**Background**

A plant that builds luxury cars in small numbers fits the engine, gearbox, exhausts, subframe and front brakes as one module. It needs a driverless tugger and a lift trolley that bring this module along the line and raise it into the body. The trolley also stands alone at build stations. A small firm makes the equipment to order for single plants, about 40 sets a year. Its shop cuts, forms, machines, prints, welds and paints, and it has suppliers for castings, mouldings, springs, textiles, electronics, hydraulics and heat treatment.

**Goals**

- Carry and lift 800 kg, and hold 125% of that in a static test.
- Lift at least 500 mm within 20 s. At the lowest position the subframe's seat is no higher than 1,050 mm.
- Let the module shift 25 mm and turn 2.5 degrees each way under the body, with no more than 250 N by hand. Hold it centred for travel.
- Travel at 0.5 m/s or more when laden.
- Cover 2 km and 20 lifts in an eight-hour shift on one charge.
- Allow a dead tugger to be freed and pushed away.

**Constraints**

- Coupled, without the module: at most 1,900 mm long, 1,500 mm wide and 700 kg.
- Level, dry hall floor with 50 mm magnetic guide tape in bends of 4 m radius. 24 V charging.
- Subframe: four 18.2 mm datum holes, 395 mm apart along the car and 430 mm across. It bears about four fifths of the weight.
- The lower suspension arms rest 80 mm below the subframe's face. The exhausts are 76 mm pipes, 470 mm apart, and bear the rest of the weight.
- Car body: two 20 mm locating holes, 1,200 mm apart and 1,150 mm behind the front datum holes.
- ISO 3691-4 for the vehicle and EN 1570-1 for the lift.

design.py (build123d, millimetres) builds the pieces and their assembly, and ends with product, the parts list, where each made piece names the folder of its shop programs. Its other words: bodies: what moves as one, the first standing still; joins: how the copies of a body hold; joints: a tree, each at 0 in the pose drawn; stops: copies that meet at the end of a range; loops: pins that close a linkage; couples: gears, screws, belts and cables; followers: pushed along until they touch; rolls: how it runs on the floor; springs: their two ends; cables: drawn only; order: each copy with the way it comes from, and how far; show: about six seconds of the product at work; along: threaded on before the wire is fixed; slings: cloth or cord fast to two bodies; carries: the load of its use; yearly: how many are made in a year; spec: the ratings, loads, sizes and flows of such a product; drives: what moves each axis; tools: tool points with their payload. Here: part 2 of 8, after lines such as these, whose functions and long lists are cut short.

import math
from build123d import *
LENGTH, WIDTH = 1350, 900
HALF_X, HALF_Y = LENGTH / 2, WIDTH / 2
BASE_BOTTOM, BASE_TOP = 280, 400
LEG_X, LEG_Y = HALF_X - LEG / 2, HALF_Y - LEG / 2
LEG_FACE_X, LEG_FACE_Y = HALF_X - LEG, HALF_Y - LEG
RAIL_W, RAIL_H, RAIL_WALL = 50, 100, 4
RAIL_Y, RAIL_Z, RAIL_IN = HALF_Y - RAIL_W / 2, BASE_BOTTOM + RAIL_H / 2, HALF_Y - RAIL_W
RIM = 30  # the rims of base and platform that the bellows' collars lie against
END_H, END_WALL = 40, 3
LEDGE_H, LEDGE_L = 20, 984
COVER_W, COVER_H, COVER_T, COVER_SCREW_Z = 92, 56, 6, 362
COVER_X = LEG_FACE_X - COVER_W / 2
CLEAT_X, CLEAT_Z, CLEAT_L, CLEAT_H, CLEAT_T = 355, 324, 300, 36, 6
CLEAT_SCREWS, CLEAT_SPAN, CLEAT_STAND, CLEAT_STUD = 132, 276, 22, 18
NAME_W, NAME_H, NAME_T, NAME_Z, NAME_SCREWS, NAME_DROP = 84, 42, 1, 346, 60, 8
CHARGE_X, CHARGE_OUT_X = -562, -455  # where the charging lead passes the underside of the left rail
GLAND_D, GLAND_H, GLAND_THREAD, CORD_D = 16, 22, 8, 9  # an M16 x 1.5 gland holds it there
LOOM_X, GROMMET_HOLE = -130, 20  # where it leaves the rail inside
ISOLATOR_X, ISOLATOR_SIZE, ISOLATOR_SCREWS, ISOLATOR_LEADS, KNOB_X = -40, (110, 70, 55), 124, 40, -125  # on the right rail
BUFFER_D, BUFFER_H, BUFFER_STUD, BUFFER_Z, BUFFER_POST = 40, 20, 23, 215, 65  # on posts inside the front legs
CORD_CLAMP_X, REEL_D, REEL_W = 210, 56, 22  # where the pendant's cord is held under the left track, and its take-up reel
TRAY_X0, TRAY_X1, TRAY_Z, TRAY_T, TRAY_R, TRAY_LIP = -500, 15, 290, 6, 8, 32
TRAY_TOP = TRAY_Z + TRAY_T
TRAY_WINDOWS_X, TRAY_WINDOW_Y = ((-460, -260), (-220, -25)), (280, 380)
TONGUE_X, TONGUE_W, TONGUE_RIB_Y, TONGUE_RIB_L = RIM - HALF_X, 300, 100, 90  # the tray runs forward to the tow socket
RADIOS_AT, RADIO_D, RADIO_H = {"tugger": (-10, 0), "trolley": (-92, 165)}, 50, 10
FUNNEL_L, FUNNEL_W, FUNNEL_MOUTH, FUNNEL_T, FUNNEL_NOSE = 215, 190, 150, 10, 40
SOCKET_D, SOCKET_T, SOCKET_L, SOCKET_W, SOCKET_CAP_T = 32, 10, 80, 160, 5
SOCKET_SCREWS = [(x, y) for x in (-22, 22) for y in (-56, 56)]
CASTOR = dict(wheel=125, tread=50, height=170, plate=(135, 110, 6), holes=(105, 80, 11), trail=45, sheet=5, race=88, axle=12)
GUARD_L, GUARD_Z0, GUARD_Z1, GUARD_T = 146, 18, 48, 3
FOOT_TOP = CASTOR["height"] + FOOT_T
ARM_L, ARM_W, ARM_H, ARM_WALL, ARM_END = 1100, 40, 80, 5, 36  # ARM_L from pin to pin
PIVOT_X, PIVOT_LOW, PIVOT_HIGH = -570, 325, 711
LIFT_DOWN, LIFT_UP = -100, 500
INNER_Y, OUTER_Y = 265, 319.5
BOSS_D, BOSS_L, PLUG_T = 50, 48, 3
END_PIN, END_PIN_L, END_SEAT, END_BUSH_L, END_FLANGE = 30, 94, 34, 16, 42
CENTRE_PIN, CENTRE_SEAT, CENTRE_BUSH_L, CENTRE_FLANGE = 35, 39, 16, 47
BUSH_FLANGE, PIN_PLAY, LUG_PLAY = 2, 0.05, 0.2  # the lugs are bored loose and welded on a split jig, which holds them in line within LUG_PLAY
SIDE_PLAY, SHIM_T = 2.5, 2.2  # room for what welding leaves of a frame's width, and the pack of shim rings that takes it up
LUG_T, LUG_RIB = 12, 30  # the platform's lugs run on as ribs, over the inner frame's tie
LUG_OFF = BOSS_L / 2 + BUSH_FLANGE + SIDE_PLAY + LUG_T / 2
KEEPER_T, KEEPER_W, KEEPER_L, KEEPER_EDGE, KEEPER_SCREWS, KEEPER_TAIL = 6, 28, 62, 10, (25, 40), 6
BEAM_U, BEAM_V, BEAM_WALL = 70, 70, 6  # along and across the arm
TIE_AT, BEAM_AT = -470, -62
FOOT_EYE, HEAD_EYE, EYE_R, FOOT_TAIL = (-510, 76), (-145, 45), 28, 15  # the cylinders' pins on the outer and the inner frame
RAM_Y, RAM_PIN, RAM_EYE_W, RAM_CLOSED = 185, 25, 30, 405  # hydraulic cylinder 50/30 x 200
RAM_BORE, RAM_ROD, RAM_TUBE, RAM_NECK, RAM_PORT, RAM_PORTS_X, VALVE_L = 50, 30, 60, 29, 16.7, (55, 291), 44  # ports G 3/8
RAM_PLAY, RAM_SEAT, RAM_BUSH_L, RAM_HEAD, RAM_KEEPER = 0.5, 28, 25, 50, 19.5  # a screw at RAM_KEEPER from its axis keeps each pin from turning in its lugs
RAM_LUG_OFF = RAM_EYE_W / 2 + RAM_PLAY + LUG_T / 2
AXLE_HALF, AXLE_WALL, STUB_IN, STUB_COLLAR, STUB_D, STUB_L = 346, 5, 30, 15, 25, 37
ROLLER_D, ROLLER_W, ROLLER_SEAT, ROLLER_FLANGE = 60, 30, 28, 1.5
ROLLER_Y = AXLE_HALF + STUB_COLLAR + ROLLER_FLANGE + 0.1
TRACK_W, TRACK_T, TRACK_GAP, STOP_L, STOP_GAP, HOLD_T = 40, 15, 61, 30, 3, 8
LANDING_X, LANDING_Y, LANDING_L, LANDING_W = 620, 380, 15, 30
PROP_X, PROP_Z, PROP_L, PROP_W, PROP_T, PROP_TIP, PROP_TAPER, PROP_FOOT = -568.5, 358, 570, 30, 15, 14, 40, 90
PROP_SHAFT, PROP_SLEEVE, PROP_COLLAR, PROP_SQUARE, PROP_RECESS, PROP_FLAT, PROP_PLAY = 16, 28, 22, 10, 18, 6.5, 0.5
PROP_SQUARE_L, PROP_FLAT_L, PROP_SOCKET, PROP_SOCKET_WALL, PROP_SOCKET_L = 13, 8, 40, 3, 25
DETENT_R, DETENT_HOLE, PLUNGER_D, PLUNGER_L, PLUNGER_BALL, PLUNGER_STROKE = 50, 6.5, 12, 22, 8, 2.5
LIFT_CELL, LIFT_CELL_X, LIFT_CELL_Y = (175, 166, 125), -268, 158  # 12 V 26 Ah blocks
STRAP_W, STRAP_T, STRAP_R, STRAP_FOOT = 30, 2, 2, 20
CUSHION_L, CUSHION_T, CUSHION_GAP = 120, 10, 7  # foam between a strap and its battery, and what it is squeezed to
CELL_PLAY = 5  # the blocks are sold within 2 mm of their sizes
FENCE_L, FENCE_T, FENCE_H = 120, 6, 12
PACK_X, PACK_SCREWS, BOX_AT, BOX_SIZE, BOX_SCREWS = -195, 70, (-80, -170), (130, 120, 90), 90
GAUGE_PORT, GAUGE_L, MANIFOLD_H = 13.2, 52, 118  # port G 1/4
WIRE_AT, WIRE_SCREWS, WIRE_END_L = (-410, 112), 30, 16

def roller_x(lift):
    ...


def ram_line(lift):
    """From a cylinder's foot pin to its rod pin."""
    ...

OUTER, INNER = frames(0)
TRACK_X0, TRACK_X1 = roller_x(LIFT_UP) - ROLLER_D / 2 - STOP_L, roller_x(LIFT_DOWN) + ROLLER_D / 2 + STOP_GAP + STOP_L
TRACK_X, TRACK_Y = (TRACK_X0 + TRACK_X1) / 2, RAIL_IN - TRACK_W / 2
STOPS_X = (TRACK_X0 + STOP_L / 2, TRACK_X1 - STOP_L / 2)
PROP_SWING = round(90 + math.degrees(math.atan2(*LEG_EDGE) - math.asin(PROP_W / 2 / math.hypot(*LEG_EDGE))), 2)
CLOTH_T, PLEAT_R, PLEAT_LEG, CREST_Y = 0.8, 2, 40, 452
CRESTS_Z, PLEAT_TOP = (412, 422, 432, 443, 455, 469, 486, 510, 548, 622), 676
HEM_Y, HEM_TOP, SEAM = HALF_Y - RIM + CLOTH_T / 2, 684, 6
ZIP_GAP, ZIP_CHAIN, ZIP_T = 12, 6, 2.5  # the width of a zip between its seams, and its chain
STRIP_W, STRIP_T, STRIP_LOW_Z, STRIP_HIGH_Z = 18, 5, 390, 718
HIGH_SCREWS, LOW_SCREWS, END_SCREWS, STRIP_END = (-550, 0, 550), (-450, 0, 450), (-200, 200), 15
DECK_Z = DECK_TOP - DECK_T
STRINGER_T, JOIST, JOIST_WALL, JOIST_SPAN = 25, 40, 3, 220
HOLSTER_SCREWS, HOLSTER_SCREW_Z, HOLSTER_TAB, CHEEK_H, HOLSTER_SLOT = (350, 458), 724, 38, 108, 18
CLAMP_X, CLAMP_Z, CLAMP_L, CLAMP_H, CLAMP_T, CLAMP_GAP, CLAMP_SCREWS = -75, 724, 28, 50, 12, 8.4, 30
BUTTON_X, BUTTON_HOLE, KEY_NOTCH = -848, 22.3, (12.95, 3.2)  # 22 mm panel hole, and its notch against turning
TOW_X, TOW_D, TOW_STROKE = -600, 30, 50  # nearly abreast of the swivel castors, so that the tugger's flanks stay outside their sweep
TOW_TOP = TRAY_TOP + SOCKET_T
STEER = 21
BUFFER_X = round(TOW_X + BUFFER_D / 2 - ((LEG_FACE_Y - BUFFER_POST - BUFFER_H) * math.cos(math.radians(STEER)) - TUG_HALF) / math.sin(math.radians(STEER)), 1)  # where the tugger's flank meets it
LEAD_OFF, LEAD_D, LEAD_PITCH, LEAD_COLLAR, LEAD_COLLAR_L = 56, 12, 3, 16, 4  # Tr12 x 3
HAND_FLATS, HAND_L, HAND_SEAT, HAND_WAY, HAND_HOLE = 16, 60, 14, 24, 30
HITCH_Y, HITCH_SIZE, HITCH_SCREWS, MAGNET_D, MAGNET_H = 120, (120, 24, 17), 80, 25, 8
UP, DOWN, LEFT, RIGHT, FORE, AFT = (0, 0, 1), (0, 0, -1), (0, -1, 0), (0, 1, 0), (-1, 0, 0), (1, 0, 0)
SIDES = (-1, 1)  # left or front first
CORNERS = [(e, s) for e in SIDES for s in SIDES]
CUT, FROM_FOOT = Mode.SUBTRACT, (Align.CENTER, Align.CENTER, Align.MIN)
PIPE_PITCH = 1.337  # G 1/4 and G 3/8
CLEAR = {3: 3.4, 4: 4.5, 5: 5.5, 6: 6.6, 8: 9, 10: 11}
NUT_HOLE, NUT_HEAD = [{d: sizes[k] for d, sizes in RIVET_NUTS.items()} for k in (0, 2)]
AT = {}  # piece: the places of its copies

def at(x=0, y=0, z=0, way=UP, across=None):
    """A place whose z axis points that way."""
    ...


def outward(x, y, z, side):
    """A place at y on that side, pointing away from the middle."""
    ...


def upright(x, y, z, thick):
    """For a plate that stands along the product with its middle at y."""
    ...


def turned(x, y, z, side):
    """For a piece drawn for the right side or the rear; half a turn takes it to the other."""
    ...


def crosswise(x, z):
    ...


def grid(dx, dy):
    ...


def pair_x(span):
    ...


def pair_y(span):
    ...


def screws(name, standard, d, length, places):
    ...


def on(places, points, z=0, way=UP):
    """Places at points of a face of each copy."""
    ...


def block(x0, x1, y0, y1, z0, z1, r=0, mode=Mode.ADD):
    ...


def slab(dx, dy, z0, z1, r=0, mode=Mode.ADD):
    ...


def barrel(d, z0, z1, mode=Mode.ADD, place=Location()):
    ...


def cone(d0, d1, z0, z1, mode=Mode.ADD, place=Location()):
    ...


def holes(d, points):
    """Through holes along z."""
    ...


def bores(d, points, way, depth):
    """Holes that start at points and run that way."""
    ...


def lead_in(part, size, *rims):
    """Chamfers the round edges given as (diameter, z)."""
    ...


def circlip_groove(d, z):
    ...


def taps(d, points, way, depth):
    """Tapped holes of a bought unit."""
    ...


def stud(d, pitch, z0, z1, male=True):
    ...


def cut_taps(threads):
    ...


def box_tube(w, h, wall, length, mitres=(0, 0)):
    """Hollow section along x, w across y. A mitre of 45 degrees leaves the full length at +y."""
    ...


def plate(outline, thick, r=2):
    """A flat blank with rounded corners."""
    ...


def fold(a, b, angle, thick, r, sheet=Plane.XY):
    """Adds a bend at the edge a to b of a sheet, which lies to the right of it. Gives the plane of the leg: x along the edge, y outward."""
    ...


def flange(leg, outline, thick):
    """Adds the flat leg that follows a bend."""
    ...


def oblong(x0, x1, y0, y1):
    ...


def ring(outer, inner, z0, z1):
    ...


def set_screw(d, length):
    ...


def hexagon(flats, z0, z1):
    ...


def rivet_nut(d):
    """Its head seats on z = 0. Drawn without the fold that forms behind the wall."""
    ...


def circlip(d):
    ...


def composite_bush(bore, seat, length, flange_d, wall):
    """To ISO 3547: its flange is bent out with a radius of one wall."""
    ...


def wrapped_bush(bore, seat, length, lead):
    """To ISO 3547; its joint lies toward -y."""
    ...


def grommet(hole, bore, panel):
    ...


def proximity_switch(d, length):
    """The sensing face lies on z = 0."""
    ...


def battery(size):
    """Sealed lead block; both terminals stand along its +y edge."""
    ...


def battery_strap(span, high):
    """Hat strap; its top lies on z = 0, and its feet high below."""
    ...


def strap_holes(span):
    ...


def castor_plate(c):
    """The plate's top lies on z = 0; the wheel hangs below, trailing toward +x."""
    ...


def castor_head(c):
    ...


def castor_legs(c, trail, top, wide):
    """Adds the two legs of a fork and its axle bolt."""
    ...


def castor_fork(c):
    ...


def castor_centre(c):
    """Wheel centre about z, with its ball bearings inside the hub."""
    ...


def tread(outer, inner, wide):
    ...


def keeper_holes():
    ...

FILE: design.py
def make_tray():
    """Carries the tow socket, the batteries and the power pack."""
    edge = TRAY_X1 - TRAY_R - TRAY_T
    with BuildPart() as tray:
        block(TRAY_X0, edge, -RAIL_IN, RAIL_IN, 0, TRAY_T)
        block(TONGUE_X, TRAY_X0, -TONGUE_W / 2, TONGUE_W / 2, 0, TRAY_T)
        fillet([e for e in tray.edges().filter_by(Axis.Z) if abs(e.center().Y) < TONGUE_W], 20)
        half = LEG_FACE_Y - 10
        for s in SIDES:  # bend reliefs
            block(edge - 8, edge + 8, s * (half + 4) - 4, s * (half + 4) + 4, 0, TRAY_T, 3, CUT)
        flange(fold((edge, half), (edge, -half), 90, TRAY_T, TRAY_R), oblong(0, 2 * half, 0, TRAY_LIP), TRAY_T)
        for s in SIDES:
            for x0, x1 in TRAY_WINDOWS_X:
                block(x0, x1, *sorted(s * y for y in TRAY_WINDOW_Y), 0, TRAY_T, 15, CUT)
        holes(SOCKET_D + 2, [(TOW_X, 0)])
        with BuildSketch():  # way for a socket spanner to the tow pin's hand drive, at any steering angle
            SlotArc(Edge.make_circle(LEAD_OFF, Plane((TOW_X, 0, 0)), -STEER, STEER), HAND_WAY)
        extrude(amount=TRAY_T, mode=CUT)
        holes(BUTTON_HOLE, [RADIOS_AT["trolley"]])
        holes(CLEAR[10], [(TOW_X + x, y) for x, y in SOCKET_SCREWS])
        holes(5, [(LIFT_CELL_X + x, s * LIFT_CELL_Y) for x, _ in strap_holes(LIFT_CELL[0]) for s in SIDES] + [(TOW_X, HITCH_Y)])
        holes(CLEAR[8], [(PACK_X, y) for _, y in pair_y(PACK_SCREWS)])
        holes(CLEAR[6], [(BOX_AT[0] + x, BOX_AT[1]) for x, _ in pair_x(BOX_SCREWS)] + [(WIRE_AT[0], WIRE_AT[1] + y) for _, y in pair_y(WIRE_SCREWS)])
    return tray.part


def make_tongue_rib():
    """Two of them lead the tow pin's thrust up into the base's front end."""
    tail, top = TONGUE_X + TONGUE_RIB_L, BASE_TOP - END_H
    return plate([(TONGUE_X, TRAY_TOP), (tail, TRAY_TOP), (tail, TRAY_TOP + 8), (TONGUE_X - END_WALL, top), (END_WALL - HALF_X, top), (END_WALL - HALF_X, top - 10)], TRAY_T)


def make_funnel():
    """Leads the half-raised tow pin to the socket."""
    tail = FUNNEL_L - FUNNEL_NOSE
    with BuildPart() as funnel:
        with BuildSketch():
            Polygon((-FUNNEL_NOSE, -SOCKET_W / 2), (tail, -FUNNEL_W / 2), (tail, FUNNEL_W / 2), (-FUNNEL_NOSE, SOCKET_W / 2), align=None)
            Polygon((0, -SOCKET_D / 2), (20, -SOCKET_D / 2), (tail, -FUNNEL_MOUTH / 2), (tail, FUNNEL_MOUTH / 2), (20, SOCKET_D / 2), (0, SOCKET_D / 2), align=None, mode=CUT)
            Circle(SOCKET_D / 2, mode=CUT)
        extrude(amount=FUNNEL_T)
        holes(10, SOCKET_SCREWS)
    return funnel.part


def make_socket_cap(thick=SOCKET_CAP_T):
    """Roofs the socket: the tow pin presses up against it, and so takes weight from the trolley."""
    with BuildPart() as cap:
        slab(SOCKET_L, SOCKET_W, 0, thick, 8)
        holes(CLEAR[10], SOCKET_SCREWS)
    return cap.part


def make_socket_plate():
    with BuildPart() as socket:
        add(make_socket_cap(SOCKET_T))
        holes(SOCKET_D, [(0, 0)])
    return socket.part


def make_track():
    with BuildPart() as track:
        slab(TRACK_X1 - TRACK_X0, TRACK_W, 0, TRACK_T)
        bores(4, [(CORD_CLAMP_X - TRACK_X, y, 0) for _, y in pair_y(CLAMP_SCREWS)], UP, 7)
    return track.part


def make_track_stop():
    with BuildPart() as stop:
        slab(STOP_L, TRACK_W, 0, TRACK_GAP)
        bores(8, [(0, 0, TRACK_GAP)], DOWN, 16)
    return stop.part


def make_landing_post():
    """Stands on a leg. The lowered platform rests on these, which unloads the scissor and the oil."""
    with BuildPart() as post:
        slab(LANDING_L, LANDING_W, 0, DECK_Z - STRINGER_T + LIFT_DOWN - BASE_TOP)
    return post.part


def make_keeper_strip(switches=False):
    with BuildPart() as strip:
        slab(TRACK_X1 - TRACK_X0, TRACK_W, 0, HOLD_T)
        holes(CLEAR[8], [(x - TRACK_X, 0) for x in STOPS_X])
        if switches:
            holes(12, [(x - TRACK_X, 0) for x in LIMITS_X])
    return strip.part


def make_switch_strip():
    return make_keeper_strip(switches=True)


def make_limit_switch():
    return proximity_switch(12, 36)


def plain_nut(d, flats, high):
    with BuildPart() as nut:
        hexagon(flats, 0, high)
        holes(d, [(0, 0)])
    return nut.part


def make_limit_switch_nut():
    return plain_nut(12, 17, 4)


PROP_FACE = TRACK_Y + PROP_T / 2  # a prop's outer face; its sleeve and shaft are drawn from there outward


def make_prop_sleeve():
    outer, end = PROP_SLEEVE - 0.1, HALF_Y - PROP_FACE
    with BuildPart() as sleeve:
        add(ring(outer, PROP_SHAFT, PROP_PLAY, end))
        barrel(PROP_COLLAR, end - PROP_RECESS, end, CUT)
        lead_in(sleeve, 0.5, (outer, PROP_PLAY), (outer, end), (PROP_COLLAR, end))
    return sleeve.part


def make_prop_shaft(milled=True):
    """Its square lies behind the rail's cover, and takes a key from outside."""
    d, seat, end = PROP_SHAFT - 0.1, HALF_Y - PROP_FACE - PROP_RECESS, HALF_Y - PROP_FACE - 1
    with BuildPart() as shaft:
        barrel(d, -PROP_T, seat)
        barrel(PROP_COLLAR - 0.4, seat, end - PROP_SQUARE_L)
        lead_in(shaft, 0.8, (d, -PROP_T))
        if milled:
            slab(PROP_SQUARE, PROP_SQUARE, end - PROP_SQUARE_L, end, 1)
            block(PROP_FLAT, PROP_SHAFT, -PROP_SHAFT, PROP_SHAFT, -(PROP_T + PROP_FLAT_L) / 2, (PROP_FLAT_L - PROP_T) / 2, mode=CUT)
        else:
            barrel(d, end - PROP_SQUARE_L, end)
    return shaft.part


def make_service_prop():
    """Lies on its foot. Swung up against the leg, it is held by a detent, and its tip stands under a socket of the platform."""
    half, foot, neck, swing = PROP_W / 2, TRAY_TOP - PROP_Z, PROP_L - PROP_TAPER, math.radians(PROP_SWING)
    tail = [(0, half), (0, 0), (-half + 1, 0), (-half + 1, foot + 8), (-half + 9, foot), (PROP_FOOT, foot), (PROP_FOOT - foot - half, -half)]
    with BuildPart() as prop:
        add(plate([*tail, (neck, -half), (PROP_L, -PROP_TIP / 2), (PROP_L, PROP_TIP / 2), (neck, half)], PROP_T, 0))
        barrel(PROP_W, 0, PROP_T)
        holes(PROP_SHAFT, [(0, 0)])
        holes(DETENT_HOLE, [(DETENT_R * math.cos(swing), -DETENT_R * math.sin(swing))])
        bores(6, [(0, half, PROP_T / 2)], LEFT, half)
    return prop.part


def make_prop_set_screw_with_thread_lock():
    return set_screw(6, 8)


def make_prop_plunger():
    """Its nose ends on z = 0, and is rolled in over the ball."""
    r = PLUNGER_BALL / 2
    lip = 0.12 * r
    with BuildPart() as body:
        barrel(PLUNGER_D, -PLUNGER_L, 0)
        chamfer(body.edges().filter_by(GeomType.CIRCLE), 0.08 * PLUNGER_D)
        barrel(2 * math.sqrt(r**2 - (r - PLUNGER_STROKE - lip) ** 2) + 0.04, -lip, 0, CUT)
        barrel(PLUNGER_BALL + 0.1, -lip - 0.6 * PLUNGER_L, -lip, CUT)
        slab(2 * PLUNGER_D, 2, -PLUNGER_L, 2.5 - PLUNGER_L, mode=CUT)
    return body.part


def make_prop_plunger_ball():
    with BuildPart() as ball:
        with Locations((0, 0, PLUNGER_STROKE - PLUNGER_BALL / 2)):
            Sphere(PLUNGER_BALL / 2)
    return ball.part


def make_prop_socket():
    return box_tube(PROP_SOCKET, PROP_SOCKET, PROP_SOCKET_WALL, PROP_SOCKET_L)


def make_isolator_box():
    """Outside the bellows: the lift's main switch and fuses. Two bushings at its back lead into the rail."""
    dx, dy, high = ISOLATOR_SIZE
    with BuildPart() as box:
        footed(dx, dy, high, ISOLATOR_SCREWS)
        barrel(40, high, high + 6)
        slab(46, 10, high + 6, high + 22, 4)
        for x, _ in pair_x(ISOLATOR_LEADS):
            barrel(GROMMET_HOLE - 0.5, -6, 0, place=Pos(x, 0))
    return box.part


def make_lowering_knob():
    """Pulls the hand release of the lowering valve, and springs back."""
    with BuildPart() as knob:
        barrel(GLAND_D, -GLAND_THREAD, 0)
        hexagon(19, 0, 8)
        barrel(8, 8, 22)
        cone(12, 28, 22, 34)
        barrel(28, 34, 38)
    return knob.part


def make_hitch_magnet():
    with BuildPart() as magnet:
        barrel(MAGNET_D, 0, MAGNET_H)
        barrel(5, -TRAY_T, 0)
    return magnet.part


def make_rail_grommet():
    return grommet(GROMMET_HOLE, 14, RAIL_WALL)


def make_rail_gland():
    with BuildPart() as gland:
        barrel(GLAND_D, -GLAND_THREAD, 0)
        hexagon(19, 0, GLAND_H - 6)
        cone(18, 13, GLAND_H - 6, GLAND_H)
        holes(CORD_D, [(0, 0)])
    return gland.part


def make_rivet_nut():
    return rivet_nut(6)


def make_cleat_rivet_nut():
    return rivet_nut(8)


def make_charging_plug():
    """The lift battery's charging plug, parked in its holder under the rail."""
    with BuildPart() as plug:
        barrel(GLAND_D, -GLAND_THREAD, 0)
        hexagon(24, 0, 6)
        barrel(22, 6, 18)
        cone(22, 13, 18, 24)
    return plug.part


def make_swivel_castor_plate():
    return castor_head(CASTOR)


def make_swivel_castor_fork():
    return castor_fork(CASTOR)


def make_fixed_castor_fork():
    thick, hub = CASTOR["plate"][2], CASTOR["tread"] / 2 + CASTOR["sheet"]
    with BuildPart() as fork:
        add(castor_plate(CASTOR))
        castor_legs(CASTOR, 0, -thick, 80)
        for s in SIDES:  # pressed edges
            add(upright(0, s * (hub - 0.5), 0, 2) * plate([(-44, -thick), (44, -thick), (44, -30), (22, -84), (-22, -84), (-44, -30)], 2, 0))
        barrel(10, -hub, hub, place=at(12, 0, -24, LEFT))  # pivot of the foot brake, which is drawn released
        block(8, 105, -20, 20, -28, -20, 3)  # its pedal
        block(30, 46, -20, 20, -49, -24)  # its shoe
    return fork.part


def make_swivel_castor_centre():
    return castor_centre(CASTOR)


def make_swivel_castor_tread():
    return tread(CASTOR["wheel"], CASTOR["wheel"] - 20, CASTOR["tread"])


def make_swivel_castor_guard():
    wide = CASTOR["tread"] + 4 * CASTOR["sheet"]
    with BuildPart() as guard:
        slab(GUARD_L, wide + 2 * GUARD_T, GUARD_Z0, GUARD_Z1, 14)
        slab(GUARD_L - 2 * GUARD_T, wide, GUARD_Z0, GUARD_Z1, 14 - GUARD_T, CUT)
    return guard.part


make_fixed_castor_centre, make_fixed_castor_tread, make_fixed_castor_guard = make_swivel_castor_centre, make_swivel_castor_tread, make_swivel_castor_guard


LIMITS_X = (round(roller_x(LIFT_UP)), round(roller_x(LIFT_DOWN)))
LEGS = [Pos(e * LEG_X, s * LEG_Y, FOOT_TOP) for e, s in CORNERS]
CASTORS = [Pos(e * LEG_X, s * LEG_Y, CASTOR["height"]) for e, s in CORNERS]
CASTOR_AXLES = [at(e * LEG_X + CASTOR["trail"] * (e < 0), s * LEG_Y, CASTOR["wheel"] / 2, RIGHT) for e, s in CORNERS]
GUARDS = [Pos(axle.position.X, axle.position.Y) for axle in CASTOR_AXLES]
CLEAT = at(CLEAT_X, -HALF_Y - NUT_HEAD[8], CLEAT_Z, LEFT)
LOW_STOPS = [Pos(x, s * TRACK_Y, BASE_BOTTOM + TRACK_T) for x in STOPS_X for s in SIDES]
HIGH_STOPS = [at(x, s * TRACK_Y, DECK_Z - STRINGER_T, DOWN) for x in STOPS_X for s in SIDES]
LOW_KEEPER_Z, HIGH_KEEPER_Z = BASE_BOTTOM + TRACK_T + TRACK_GAP, DECK_Z - STRINGER_T - TRACK_GAP
AT["Front left leg"], AT["Tapped leg"], AT["Leg"], AT["Foot plate"] = LEGS[:1], LEGS[2:3], LEGS[1::2], CASTORS
AT["Buffer post"] = [at(BUFFER_X, s * LEG_FACE_Y, BUFFER_Z, (0, -s, 0)) for s in SIDES]
AT["Steering buffer"] = on(AT["Buffer post"], [(0, 0)], BUFFER_POST)
AT["Cord reel"] = [at(LEG_X, -LEG_FACE_Y, BUFFER_Z, RIGHT)]
AT["Left rail"], AT["Right rail"] = [Pos(0, -RAIL_Y, RAIL_Z)], [Pos(0, RAIL_Y, RAIL_Z)]
AT["Base end"] = [crosswise(e * (HALF_X - RIM / 2), BASE_TOP - END_H / 2) for e in SIDES]
AT["Ledge"] = [turned(0, s * (HALF_Y - RIM / 2), BASE_TOP - LEDGE_H / 2, s) for s in SIDES]
AT["Base lug"] = [upright(PIVOT_X, s * (OUTER_Y + k * LUG_OFF), PIVOT_LOW, LUG_T) for k in SIDES for s in SIDES]
AT["Tray"], AT["Tongue rib"] = [Pos(0, 0, TRAY_Z)], [upright(0, s * TONGUE_RIB_Y, 0, TRAY_T) for s in SIDES]
AT["Track"] = [Pos(TRACK_X, s * TRACK_Y, BASE_BOTTOM) for s in SIDES]
AT["Track stop"] = LOW_STOPS + HIGH_STOPS
AT["Landing post"] = [Pos(e * LANDING_X, s * LANDING_Y, BASE_TOP) for e, s in CORNERS]
AT["Switch strip"] = [Pos(TRACK_X, -TRACK_Y, LOW_KEEPER_Z)]
AT["Keeper strip"] = [Pos(TRACK_X, TRACK_Y, LOW_KEEPER_Z)] + [at(TRACK_X, s * TRACK_Y, HIGH_KEEPER_Z, DOWN) for s in SIDES]
screws("Track screw", "ISO4762", 8, 20, on(LOW_STOPS + HIGH_STOPS, [(0, 0)], TRACK_GAP + HOLD_T))
AT["Limit switch"] = [Pos(x, -TRACK_Y, LOW_KEEPER_Z + 0.5) for x in LIMITS_X]
AT["Limit switch nut"] = [Pos(x, -TRACK_Y, LOW_KEEPER_Z + HOLD_T) for x in LIMITS_X]
AT["Prop sleeve"] = AT["Prop shaft"] = [at(PROP_X, s * PROP_FACE, PROP_Z, (0, s, 0), UP) for s in SIDES]
AT["Service prop"] = [upright(PROP_X, s * TRACK_Y, PROP_Z, PROP_T) for s in SIDES]
AT["Prop set screw with thread lock"] = [Pos(PROP_X, s * TRACK_Y, PROP_Z + PROP_FLAT + 8) for s in SIDES]
AT["Prop plunger"] = [at(PROP_X + DETENT_R, s * (PROP_FACE + PROP_PLAY), PROP_Z, (0, -s, 0)) for s in SIDES]  # set with thread lock
AT["Prop plunger ball"] = on(AT["Prop plunger"], [(0, 0)], PROP_PLAY - PLUNGER_STROKE)  # the lying prop presses it in
AT["Isolator box"], AT["Lowering knob"] = [at(ISOLATOR_X, HALF_Y, PIVOT_LOW, RIGHT)], [at(KNOB_X, HALF_Y, PIVOT_LOW, RIGHT)]
screws("Isolator screw with nylon patch", "ISO7380", 5, 10, on(AT["Isolator box"], pair_x(ISOLATOR_SCREWS), 4))
AT["Hitch magnet"] = [at(TOW_X, HITCH_Y, TRAY_Z, DOWN)]
AT["Rail cover"] = [upright(e * COVER_X, s * (HALF_Y + NUT_HEAD[6] + COVER_T / 2), BASE_TOP - COVER_H / 2, COVER_T) for e, s in CORNERS]
AT["Rivet nut"] = [outward(e * COVER_X, HALF_Y, COVER_SCREW_Z, s) for e, s in CORNERS] + [at(x, -HALF_Y, HOLSTER_SCREW_Z, LEFT) for x in HOLSTER_SCREWS]
screws("Cover screw", "ISO7380", 6, 25, on(AT["Rivet nut"][:4], [(0, 0)], NUT_HEAD[6] + COVER_T))
AT["Cleat strip"] = [CLEAT]
AT["Cleat stud"] = on([CLEAT], pair_x(CLEAT_SPAN), CLEAT_T)
AT["Cleat horn"] = [CLEAT * turned(e * CLEAT_SPAN / 2, 0, CLEAT_T + CLEAT_STAND, e) for e in SIDES]
AT["Cleat rivet nut"] = on([CLEAT], pair_x(CLEAT_SCREWS), -NUT_HEAD[8])
screws("Cleat screw with thread lock", "ISO7380", 8, 30, on([CLEAT], pair_x(CLEAT_SCREWS), CLEAT_T))
AT["Name plate"] = [at(-LEG_X, -HALF_Y, NAME_Z, LEFT)]
screws("Name plate screw", "ISO7380", 4, 8, on(AT["Name plate"], [(x, -NAME_DROP) for x, _ in pair_x(NAME_SCREWS)], NAME_T))
AT["Rail gland"] = [at(CHARGE_OUT_X, -RAIL_Y, BASE_BOTTOM, DOWN)]
AT["Rail grommet"] = [at(LOOM_X, -RAIL_IN, PIVOT_LOW, RIGHT)] + [at(x, RAIL_IN, PIVOT_LOW, LEFT) for x in (ISOLATOR_X - ISOLATOR_LEADS / 2, ISOLATOR_X + ISOLATOR_LEADS / 2, KNOB_X)]
AT["Charging plug"] = [at(CHARGE_X, -RAIL_Y, BASE_BOTTOM, DOWN)]
AT["Funnel"], AT["Socket plate"] = [Pos(TOW_X, 0, TRAY_Z - FUNNEL_T)], [Pos(TOW_X, 0, TRAY_TOP)]
AT["Socket cap"] = [Pos(TOW_X, 0, TOW_TOP)]
screws("Socket screw", "ISO4762", 10, 30, on(AT["Socket cap"], SOCKET_SCREWS, SOCKET_CAP_T))
AT["Swivel castor plate"] = AT["Swivel castor fork"] = CASTORS[:2]
AT["Swivel castor centre"] = AT["Swivel castor tread"] = CASTOR_AXLES[:2]
AT["Swivel castor guard"], AT["Fixed castor guard"], AT["Fixed castor fork"] = GUARDS[:2], GUARDS[2:], CASTORS[2:]
AT["Fixed castor centre"] = AT["Fixed castor tread"] = CASTOR_AXLES[2:]
screws("Castor bolt with thread lock", "ISO4017", 10, 30, on(CASTORS, grid(*CASTOR["holes"][:2]), -CASTOR["plate"][2], DOWN))


# ------------------------------------------------------------------ the lift's supply
PACK_TAPS = taps(8, [(0, y, 0) for _, y in pair_y(PACK_SCREWS)], UP, 16) + stud(GAUGE_PORT, PIPE_PITCH, MANIFOLD_H, MANIFOLD_H - 14, False)
BOX_TAPS = taps(6, [(x, 0, 0) for x, _ in pair_x(BOX_SCREWS)], UP, 12)
WIRE_TAPS = taps(6, [(0, y, 0) for _, y in pair_y(WIRE_SCREWS)], UP, 12)
PACK_AXIS = at(0, 0, 64, AFT)


def make_lift_battery():
    return battery(LIFT_CELL)


def make_lift_battery_strap():
    return battery_strap(LIFT_CELL[0], LIFT_CELL[2] + CUSHION_GAP)


def make_battery_cushion():
    with BuildPart() as cushion:
        slab(CUSHION_L, STRAP_W, 0, CUSHION_T, 2)
    return cushion.part


def make_lift_battery_fence():
    with BuildPart() as fence:
        slab(FENCE_L, FENCE_T, 0, FENCE_H)
    return fence.part


def make_power_pack():
    """The manifold holds the gear pump and the check, relief, flow and lowering valves; a cable works the last by hand.

    A second relief, at 95 bar, is shut off by a seat valve only in the lower 350 of the lift: near the car's body the pump can give 12 kN after friction, where 10.5 are needed."""
    with BuildPart() as pack:
        barrel(120, -165, -28, place=PACK_AXIS)  # tank
        fillet(pack.edges().sort_by(Axis.X)[0], 14)
        barrel(28, 115, 136, place=Pos(-120, 0))  # filler and breather
        slab(56, 110, 0, MANIFOLD_H, 6)
        for _, y in pair_y(60):  # pressure ports
            barrel(22, MANIFOLD_H, 132, place=Pos(0, y))
        for z in (90, 48):  # coils of the lowering valve and the seat valve
            barrel(32, 55, 70, place=at(0, 0, z, LEFT))
        for z in (90, 64):  # relief valves
            barrel(18, 55, 68, place=at(0, 0, z, RIGHT))
        barrel(100, 28, 38, place=PACK_AXIS)
        barrel(84, 38, 170, place=PACK_AXIS)  # motor
        block(120, 160, -20, 20, 100, 124, 4)  # starter relay
        cut_taps(PACK_TAPS)
    return pack.part


def make_pressure_sensor():
    """Weighs the load as it leaves the landing posts."""
    with BuildPart() as sensor:
        barrel(GAUGE_PORT, -12, 0)
        hexagon(22, 0, 10)
        barrel(20, 10, GAUGE_L - 12)
        barrel(12, 10, GAUGE_L)
    return sensor.part


def make_lift_control_box():
    with BuildPart() as box:
        slab(*BOX_SIZE[:2], 0, BOX_SIZE[2] - 14, 8)
        slab(BOX_SIZE[0] - 2, BOX_SIZE[1] - 2, 0, BOX_SIZE[2], 7)
        cut_taps(BOX_TAPS)
    return box.part


def make_height_encoder():
    with BuildPart() as encoder:
        slab(44, 50, 0, 56, 5)
        cone(14, 8, 56, 68)  # the wire leaves here
        cut_taps(WIRE_TAPS)
    return encoder.part


AT["Lift battery"] = [turned(LIFT_CELL_X, s * LIFT_CELL_Y, TRAY_TOP, -s) for s in SIDES]
AT["Lift battery fence"] = on(AT["Lift battery"], pair_y(LIFT_CELL[1] + FENCE_T + CELL_PLAY))
AT["Lift battery strap"] = [Pos(LIFT_CELL_X, s * LIFT_CELL_Y, TRAY_TOP + LIFT_CELL[2] + CUSHION_GAP) for s in SIDES]
screws("Lift strap screw with thread lock", "ISO7380", 5, 8, on(AT["Lift battery strap"], strap_holes(LIFT_CELL[0]), STRAP_T - LIFT_CELL[2] - CUSHION_GAP))
AT["Power pack"], AT["Pressure sensor"] = [Pos(PACK_X, 0, TRAY_TOP)], [Pos(PACK_X, 0, TRAY_TOP + MANIFOLD_H)]
screws("Power pack screw with thread lock", "ISO7380", 8, 20, on(AT["Power pack"], pair_y(PACK_SCREWS), -TRAY_T, DOWN))
AT["Lift control box"], AT["Height encoder"] = [Pos(*BOX_AT, TRAY_TOP)], [Pos(*WIRE_AT, TRAY_TOP)]
screws("Tray screw", "ISO7380", 6, 16, on(AT["Lift control box"], pair_x(BOX_SCREWS), -TRAY_T, DOWN) + on(AT["Height encoder"], pair_y(WIRE_SCREWS), -TRAY_T, DOWN))


# ------------------------------------------------------------------ scissor
def make_scissor_arm():
    with BuildPart() as arm:
        add(box_tube(ARM_W, ARM_H, ARM_WALL, ARM_L + 2 * ARM_END))
        bores(BOSS_D, [(k * ARM_L / 2, -ARM_W / 2, 0) for k in (-1, 0, 1)], RIGHT, ARM_W)
    return arm.part


def tube_plug(w, h, wall):
    """Welded flush into a tube's end at z = 0."""
    with BuildPart() as plug:
        slab(w - 2 * wall - 0.2, h - 2 * wall - 0.2, -PLUG_T, 0, wall)
    return plug.part


def make_arm_plug():
    return tube_plug(ARM_W, ARM_H, ARM_WALL)


def boss(seat):
    half, outer = BOSS_L / 2, BOSS_D - 0.1
    with BuildPart() as part:
        add(ring(outer, seat, -half, half))
        lead_in(part, 0.6, *[(outer, e * half) for e in SIDES])
        lead_in(part, BUSH_FLANGE + 0.2, *[(seat, e * half) for e in SIDES])  # clears the radius under the bush's flange
    return part.part


def make_end_boss():
    return boss(END_SEAT)


def make_centre_boss():
    return boss(CENTRE_SEAT)


def make_outer_tie():
    return box_tube(BEAM_U, BEAM_V, BEAM_WALL, 2 * OUTER_Y - ARM_W)


def make_inner_tie():
    return box_tube(BEAM_U, BEAM_V, BEAM_WALL, 2 * INNER_Y - ARM_W)


def ram_lug(outline, near, top):
    """A cylinder's lug about its pin. It saddles the corner of a tie, whose faces lie at near and top."""
    with BuildPart() as lug:
        add(plate(outline, LUG_T, 0))
        barrel(2 * EYE_R, 0, LUG_T)
        block(near, near + BEAM_U, top - BEAM_V, top, 0, LUG_T, 2 * BEAM_WALL, CUT)
        holes(RAM_PIN, [(0, 0)])
        holes(5, [(RAM_KEEPER, 0)])
    return lug.part


def rim_point(angle):
    return EYE_R * math.cos(math.radians(angle)), EYE_R * math.sin(math.radians(angle))


def make_foot_lug():
    """Its tail runs under the cylinder's barrel."""
    near, top = TIE_AT - BEAM_U / 2 - FOOT_EYE[0], BEAM_V / 2 - FOOT_EYE[1]
    low, far, tail, neck = top - BEAM_V + 2 * BEAM_WALL + 1, near + BEAM_U - 2 * BEAM_WALL - 1, top + FOOT_TAIL, rim_point(-15)
    return ram_lug([rim_point(190), (near - 14, low), (near + BEAM_WALL, low), (far, top - BEAM_WALL), (far, tail), (neck[0] + 4, tail), (neck[0], tail + 4), neck], near, top)


def make_head_lug():
    near, top = BEAM_AT - BEAM_U / 2 - HEAD_EYE[0], BEAM_V / 2 - HEAD_EYE[1]
    low, far = top - BEAM_V + 2 * BEAM_WALL + 1, near + BEAM_U - 2 * BEAM_WALL - 1
    return ram_lug([rim_point(215), (near - 14, low), (near + BEAM_WALL, low), (far, top - BEAM_WALL), (far, top + 14), rim_point(68)], near, top)


def make_roller_axle():
    return ring(BOSS_D, BOSS_D - 2 * AXLE_WALL, -AXLE_HALF, AXLE_HALF)


def make_roller_stub():
    spigot, journal, end = BOSS_D - 2 * AXLE_WALL - 0.3, STUB_D - PIN_PLAY, STUB_COLLAR + STUB_L
    with BuildPart() as stub:
        barrel(spigot, -STUB_IN, 0)
        barrel(BOSS_D - 1, 0, STUB_COLLAR)
        barrel(journal, STUB_COLLAR, end)
        lead_in(stub, 1, (spigot, -STUB_IN), (journal, end))
        circlip_groove(STUB_D, STUB_COLLAR + ROLLER_W + 2 * ROLLER_FLANGE + 0.2)
    return stub.part


def make_roller():
    with BuildPart() as roller:
        add(ring(ROLLER_D, ROLLER_SEAT, 0, ROLLER_W))
        lead_in(roller, 1.5, (ROLLER_D, 0), (ROLLER_D, ROLLER_W))
        lead_in(roller, ROLLER_FLANGE + 0.2, (ROLLER_SEAT, 0), (ROLLER_SEAT, ROLLER_W))
    return roller.part


def make_end_pin():
    """A keeper plate lies in its slot; z = 0 is the inner lug's free face."""
    d, tail = END_PIN - PIN_PLAY, -KEEPER_T - KEEPER_TAIL
    with BuildPart() as pin:
        barrel(d, tail, tail + END_PIN_L)
        lead_in(pin, 1.5, (d, tail), (d, tail + END_PIN_L))
        block(-END_PIN, -KEEPER_EDGE + 0.2, -END_PIN, END_PIN, -KEEPER_T - 0.4, 0.1, mode=CUT)
    return pin.part


def make_keeper_plate():
    with BuildPart() as keeper:
        block(-KEEPER_EDGE - KEEPER_W, -KEEPER_EDGE, -KEEPER_L / 2, KEEPER_L / 2, 0, KEEPER_T, 3)
        holes(CLEAR[6], keeper_holes())
    return keeper.part


def headed_pin(d, head, grip):
    """The head bears on z = 0, and a circlip closes the grip."""
    shank, end = d - PIN_PLAY, grip + 6
    with BuildPart() as pin:
        barrel(head, -5, 0)
        barrel(shank, 0, end)
        lead_in(pin, 1, (head, -5), (shank, end))
        circlip_groove(d, grip)
    return pin.part


CENTRE_GRIP = OUTER_Y - INNER_Y + BOSS_L + 2 * BUSH_FLANGE + SIDE_PLAY
RAM_GRIP = 2 * RAM_LUG_OFF + LUG_T + 0.3


def make_centre_pin():
    return headed_pin(CENTRE_PIN, 44, CENTRE_GRIP)


def make_cylinder_pin():
    with BuildPart() as pin:
        add(headed_pin(RAM_PIN, RAM_HEAD, RAM_GRIP))
        holes(CLEAR[5], [(RAM_KEEPER, 0)])
    return pin.part


def make_eye_bush():
    return wrapped_bush(RAM_PIN, RAM_SEAT, RAM_BUSH_L, 1)


def make_end_shim():
    return ring(END_FLANGE, END_PIN + 0.1, -SHIM_T / 2, SHIM_T / 2)


def make_centre_shim():
    return ring(45, CENTRE_PIN + 0.1, -SHIM_T / 2, SHIM_T / 2)


def make_end_bush():
    return composite_bush(END_PIN, END_SEAT, END_BUSH_L, END_FLANGE, BUSH_FLANGE)


def make_centre_bush():
    return composite_bush(CENTRE_PIN, CENTRE_SEAT, CENTRE_BUSH_L, CENTRE_FLANGE, BUSH_FLANGE)


def make_roller_bush():
    return composite_bush(STUB_D, ROLLER_SEAT, 11.5, 35, ROLLER_FLANGE)


def make_centre_circlip():
    return circlip(CENTRE_PIN)


def make_roller_circlip():
    return circlip(STUB_D)


def make_cylinder_circlip():
    return circlip(RAM_PIN)


RAM_AXIS = at(way=AFT)
RAM_FRONT = RAM_CLOSED - RAM_NECK - 12
RAM_TAPS = [{"male": False, "d": RAM_PORT, "pitch": PIPE_PITCH, "from": [x, 0, 40], "to": [x, 0, 28]} for x in RAM_PORTS_X]


def ram_eye(x, way):
    barrel(50, -RAM_EYE_W / 2, RAM_EYE_W / 2, place=Pos(x, 0))
    block(min(x, x + way * RAM_NECK), max(x, x + way * RAM_NECK), -20, 20, -RAM_EYE_W / 2, RAM_EYE_W / 2)
    barrel(RAM_SEAT, -RAM_EYE_W, RAM_EYE_W, CUT, Pos(x, 0))


def make_cylinder_barrel():
    with BuildPart() as tube:
        barrel(RAM_TUBE, RAM_NECK, RAM_FRONT, place=RAM_AXIS)
        chamfer(tube.edges().filter_by(GeomType.CIRCLE), 2)
        for x in RAM_PORTS_X:
            barrel(RAM_PORT + 8, 0, 40, place=Pos(x, 0))
        cut_taps(RAM_TAPS)
        barrel(RAM_BORE, RAM_NECK + 22, RAM_PORTS_X[1], CUT, RAM_AXIS)
        barrel(RAM_ROD + 0.1, RAM_PORTS_X[1], RAM_FRONT, CUT, RAM_AXIS)
        ram_eye(0, 1)
    return tube.part


def make_cylinder_rod():
    with BuildPart() as rod:
        barrel(RAM_BORE - 0.1, RAM_NECK + 22, RAM_NECK + 62, place=RAM_AXIS)
        barrel(RAM_ROD, RAM_NECK + 22, RAM_CLOSED - RAM_NECK + 2, place=RAM_AXIS)
        ram_eye(RAM_CLOSED, -1)
    return rod.part


def make_hose_burst_valve():
    """Screws into the port, which faces the trolley's middle: there it stays clear of the bellows."""
    with BuildPart() as valve:
        barrel(RAM_PORT, -10, 0)
        hexagon(22, 0, VALVE_L - 14)
        barrel(18, 0, VALVE_L)
    return valve.part


def make_breather():
    with BuildPart() as plug:
        barrel(RAM_PORT, -10, 0)
        hexagon(22, 0, 6)
        cone(18, 14, 6, 14)
    return plug.part


FRAMES = ((OUTER, OUTER_Y), (INNER, INNER_Y))
RAM_L = ram_line(0).length
RAMS = [Location(Plane((OUTER * Pos(FOOT_EYE[0], s * RAM_Y, FOOT_EYE[1])).position, ram_line(0), (0, -s, 0))) for s in SIDES]
EYES = ((OUTER, FOOT_EYE), (INNER, HEAD_EYE))
AT["Scissor arm"] = [frame * Pos(0, s * y) for frame, y in FRAMES for s in SIDES]
AT["Arm plug"] = [arm * at(e * (ARM_L / 2 + ARM_END), way=(e, 0, 0)) for e in SIDES for arm in AT["Scissor arm"]]
AT["End boss"] = [frame * outward(-ARM_L / 2, y, 0, s) for frame, y in FRAMES for s in SIDES]
AT["Centre boss"] = [frame * outward(0, y, 0, s) for frame, y in FRAMES for s in SIDES]
AT["End bush"] = on(AT["End boss"], [(0, 0)], BOSS_L / 2) + on(AT["End boss"], [(0, 0)], -BOSS_L / 2, DOWN)
AT["Centre bush"] = on(AT["Centre boss"], [(0, 0)], BOSS_L / 2) + on(AT["Centre boss"], [(0, 0)], -BOSS_L / 2, DOWN)
AT["Outer tie"], AT["Inner tie"] = [OUTER * crosswise(TIE_AT, 0)], [INNER * crosswise(u, 0) for u in (TIE_AT, BEAM_AT)]

AT["Foot lug"], AT["Head lug"] = [[frame * upright(u, s * (RAM_Y + k * RAM_LUG_OFF), v, LUG_T) for k in SIDES for s in SIDES] for frame, (u, v) in EYES]
AT["Roller axle"] = [frame * at(ARM_L / 2, way=RIGHT) for frame, _ in FRAMES]
AT["Roller stub"] = [frame * outward(ARM_L / 2, AXLE_HALF, 0, s) for frame, _ in FRAMES for s in SIDES]
AT["Roller"] = on(AT["Roller stub"], [(0, 0)], ROLLER_Y - AXLE_HALF)
AT["Roller bush"] = on(AT["Roller"], [(0, 0)], ROLLER_W) + on(AT["Roller"], [(0, 0)], 0, DOWN)
AT["Roller circlip"] = on(AT["Roller"], [(0, 0)], ROLLER_W + ROLLER_FLANGE + 0.15)
AT["Centre pin"] = [OUTER * at(0, s * (OUTER_Y + BOSS_L / 2 + BUSH_FLANGE), 0, (0, -s, 0)) for s in SIDES]
AT["Centre circlip"] = [pin * Pos(0, 0, CENTRE_GRIP + 0.05) * Rot(0, 0, 90 * -s) for pin, s in zip(AT["Centre pin"], SIDES)]
AT["End pin"] = [outward(PIVOT_X, y - LUG_OFF - LUG_T / 2, z, s) for y, z in ((OUTER_Y, PIVOT_LOW), (INNER_Y, PIVOT_HIGH)) for s in SIDES]
AT["End shim"] = [place for k in SIDES for place in on(AT["End pin"], [(0, 0)], LUG_OFF + LUG_T / 2 + k * (LUG_OFF - (LUG_T + SIDE_PLAY) / 2))]
AT["Centre shim"] = [place for grip in (BOSS_L + 2 * BUSH_FLANGE + SIDE_PLAY, CENTRE_GRIP) for place in on(AT["Centre pin"], [(0, 0)], grip - SIDE_PLAY / 2)]
AT["Keeper plate"] = on(AT["End pin"], [(0, 0)], 0, DOWN)
screws("Keeper screw", "ISO4762", 6, 16, on(AT["Keeper plate"], keeper_holes(), KEEPER_T))
AT["Cylinder pin"] = [frame * outward(u, RAM_Y - RAM_LUG_OFF - LUG_T / 2, v, s) for frame, (u, v) in EYES for s in SIDES]
AT["Cylinder circlip"] = on(AT["Cylinder pin"], [(0, 0)], RAM_GRIP + 0.05)
AT["Eye bush"] = on(AT["Cylinder pin"], [(0, 0)], RAM_LUG_OFF + (LUG_T - RAM_BUSH_L) / 2)
screws("Cylinder pin screw with thread lock", "ISO4762", 5, 16, on(AT["Cylinder pin"], [(RAM_KEEPER, 0)], -5, DOWN))
AT["Cylinder barrel"], AT["Cylinder rod"] = RAMS, [ram * Pos(RAM_L - RAM_CLOSED, 0) for ram in RAMS]
AT["Hose burst valve"], AT["Breather"] = [on(RAMS, [(x, 0)], 40) for x in RAM_PORTS_X]


# ------------------------------------------------------------------ bellows
def pleats():
    """The bends in the middle of the cloth from hem to hem, as (centre as y and z, from angle, turn)."""
    crest = CREST_Y - PLEAT_R
    centres = [((HEM_Y + PLEAT_R, BASE_TOP + SEAM), -1)]
    for z, above in zip(CRESTS_Z, (*CRESTS_Z[1:], None)):
        centres.append(((crest, z), 1))
        if above:
            centres.append(((crest - math.sqrt(PLEAT_LEG**2 - ((above - z) / 2) ** 2), (z + above) / 2), -1))
    centres.append(((HEM_Y + PLEAT_R, PLEAT_TOP), -1))
    headings = [math.pi / 2]
    for (a, hand), (b, _) in zip(centres, centres[1:]):
        headings.append(math.atan2(b[1] - a[1], b[0] - a[0]) + hand * math.asin(2 * PLEAT_R / math.dist(a, b)))
    headings.append(math.pi / 2)
    return [(centre, before - hand * math.pi / 2, after - before) for (centre, hand), before, after in zip(centres, headings, headings[1:])]


def pleat_line(off):
    """Draws a face of the cloth, off inward of its middle."""
    last = (HEM_Y - off, BASE_TOP)
    for (y, z), start, turn in pleats():
        r = PLEAT_R - math.copysign(1, turn) * off
        arc = [(y + r * math.cos(start + share * turn), z + r * math.sin(start + share * turn)) for share in (0, 0.5, 1)]
        Line(last, arc[0])
        ThreePointArc(*arc)
        last = arc[-1]
    Line(last, (HEM_Y - off, HEM_TOP))


def pleated(reach, out=0):
    """Adds a layer of cloth along x, which lies out from the panel's own."""
    with BuildLine(Plane.XY, mode=Mode.PRIVATE) as section:
        for face in SIDES:
            pleat_line(face * CLOTH_T / 2 - out)
        for z in (BASE_TOP, HEM_TOP):
            Line((HEM_Y + out - CLOTH_T / 2, z), (HEM_Y + out + CLOTH_T / 2, z))
    extrude(Plane.YZ * Face(section.wire()), amount=reach, both=True)


def bellows_panel(corner):
    """Pleated from a flat strip; it meets its neighbours along mitres that cross the x axis at corner. The stiffener in each pleat is left out."""
    with BuildPart() as panel:
        pleated(LENGTH)
        for end in SIDES:
            split(bisect_by=Plane((end * corner, 0, 0), z_dir=(-end, 1, 0)))
    return panel.part


def make_bellows_side():
    return bellows_panel(HALF_X - HALF_Y)


def make_bellows_end():
    return bellows_panel(0)


def make_bellows_zip():
    """The bellows hangs from the top collars by this zip alone: opened, it sinks into a stack on the base, and the lift lies open all round. z = 0 is the hem's edge."""
    middle = ZIP_GAP / 2
    layers = [(0, CLOTH_T, -SEAM, middle), (CLOTH_T, 2 * CLOTH_T, middle, ZIP_GAP + SEAM), (2 * CLOTH_T - ZIP_T, 2 * CLOTH_T, middle - ZIP_CHAIN / 2, middle + ZIP_CHAIN / 2)]
    with BuildPart() as zipper:
        for outside, inside, z0, z1 in layers:  # lower tape, upper tape, chain
            with BuildSketch(Plane.XY.offset(z0)):
                Rectangle(LENGTH - 2 * (RIM + outside), WIDTH - 2 * (RIM + outside))
                Rectangle(LENGTH - 2 * (RIM + inside), WIDTH - 2 * (RIM + inside), mode=CUT)
            extrude(amount=z1 - z0)
    return zipper.part


def make_corner_zip():
    """Closes the front right corner, so that the bellows can be wrapped round the scissor and taken off again. Drawn as its tapes."""
    mitre = Plane((HALF_Y - HALF_X, 0, 0), z_dir=(1, 1, 0))
    with BuildPart() as zipper:
        pleated(LENGTH, CLOTH_T)
        split(bisect_by=mitre)
        split(bisect_by=mitre.offset((ZIP_GAP / 2 + SEAM) / math.sqrt(2)), keep=Keep.BOTTOM)
        mirror(about=mitre)
    return zipper.part


def collar(places, low, high):
    """Cloth that a strip clamps to the frame; its free edge is sewn to the bellows' hem below, and to the zip above."""
    with BuildPart() as band:
        block(-places[-1] - STRIP_END, places[-1] + STRIP_END, low, high, 0, CLOTH_T)
        holes(CLEAR[5], [(x, 0) for x in places])
    return band.part


LOW_COLLAR, HIGH_COLLAR = (-STRIP_W / 2, BASE_TOP + SEAM - STRIP_LOW_Z), (HEM_TOP + ZIP_GAP - STRIP_HIGH_Z, STRIP_W / 2)


def make_top_collar():
    return collar(HIGH_SCREWS, *HIGH_COLLAR)


def make_top_end_collar():
    return collar(END_SCREWS, *HIGH_COLLAR)


def make_bottom_collar():
    return collar(LOW_SCREWS, *LOW_COLLAR)


def make_bottom_end_collar():
    return collar(END_SCREWS, *LOW_COLLAR)


def collar_strip(places, hole=5):
    with BuildPart() as strip:
        slab(2 * (places[-1] + STRIP_END), STRIP_W, 0, STRIP_T)
        holes(hole, [(x, 0) for x in places])
    return strip.part


def make_top_strip():
    return collar_strip(HIGH_SCREWS)


def make_bottom_strip():
    return collar_strip(LOW_SCREWS, CLEAR[5])


def make_end_strip():
    return collar_strip(END_SCREWS)


STRIP_Y, STRIP_X = HALF_Y - RIM - CLOTH_T - STRIP_T, HALF_X - RIM - CLOTH_T - STRIP_T
AT["Bellows side"], AT["Bellows end"] = [turned(0, 0, 0, s) for s in SIDES], [Pos(e * (HALF_X - HALF_Y), 0) * Rot(0, 0, -90 * e) for e in SIDES]
AT["Bellows zip"], AT["Corner zip"] = [Pos(0, 0, HEM_TOP)], [Location()]
AT["Top strip"], AT["Bottom strip"] = [[at(0, s * STRIP_Y, z, (0, s, 0), (-s, 0, 0)) for s in SIDES] for z in (STRIP_HIGH_Z, STRIP_LOW_Z)]
AT["End strip"] = [at(e * STRIP_X, 0, z, (e, 0, 0), (0, e, 0)) for z in (STRIP_LOW_Z, STRIP_HIGH_Z) for e in SIDES]
AT["Top collar"], AT["Bottom collar"], AT["Bottom end collar"], AT["Top end collar"] = [
    on(strips, [(0, 0)], STRIP_T) for strips in (AT["Top strip"], AT["Bottom strip"], AT["End strip"][:2], AT["End strip"][2:])]
screws("Ledge screw", "ISO7380", 5, 10, on(AT["Bottom strip"], [(x, 0) for x in LOW_SCREWS], 0, DOWN))
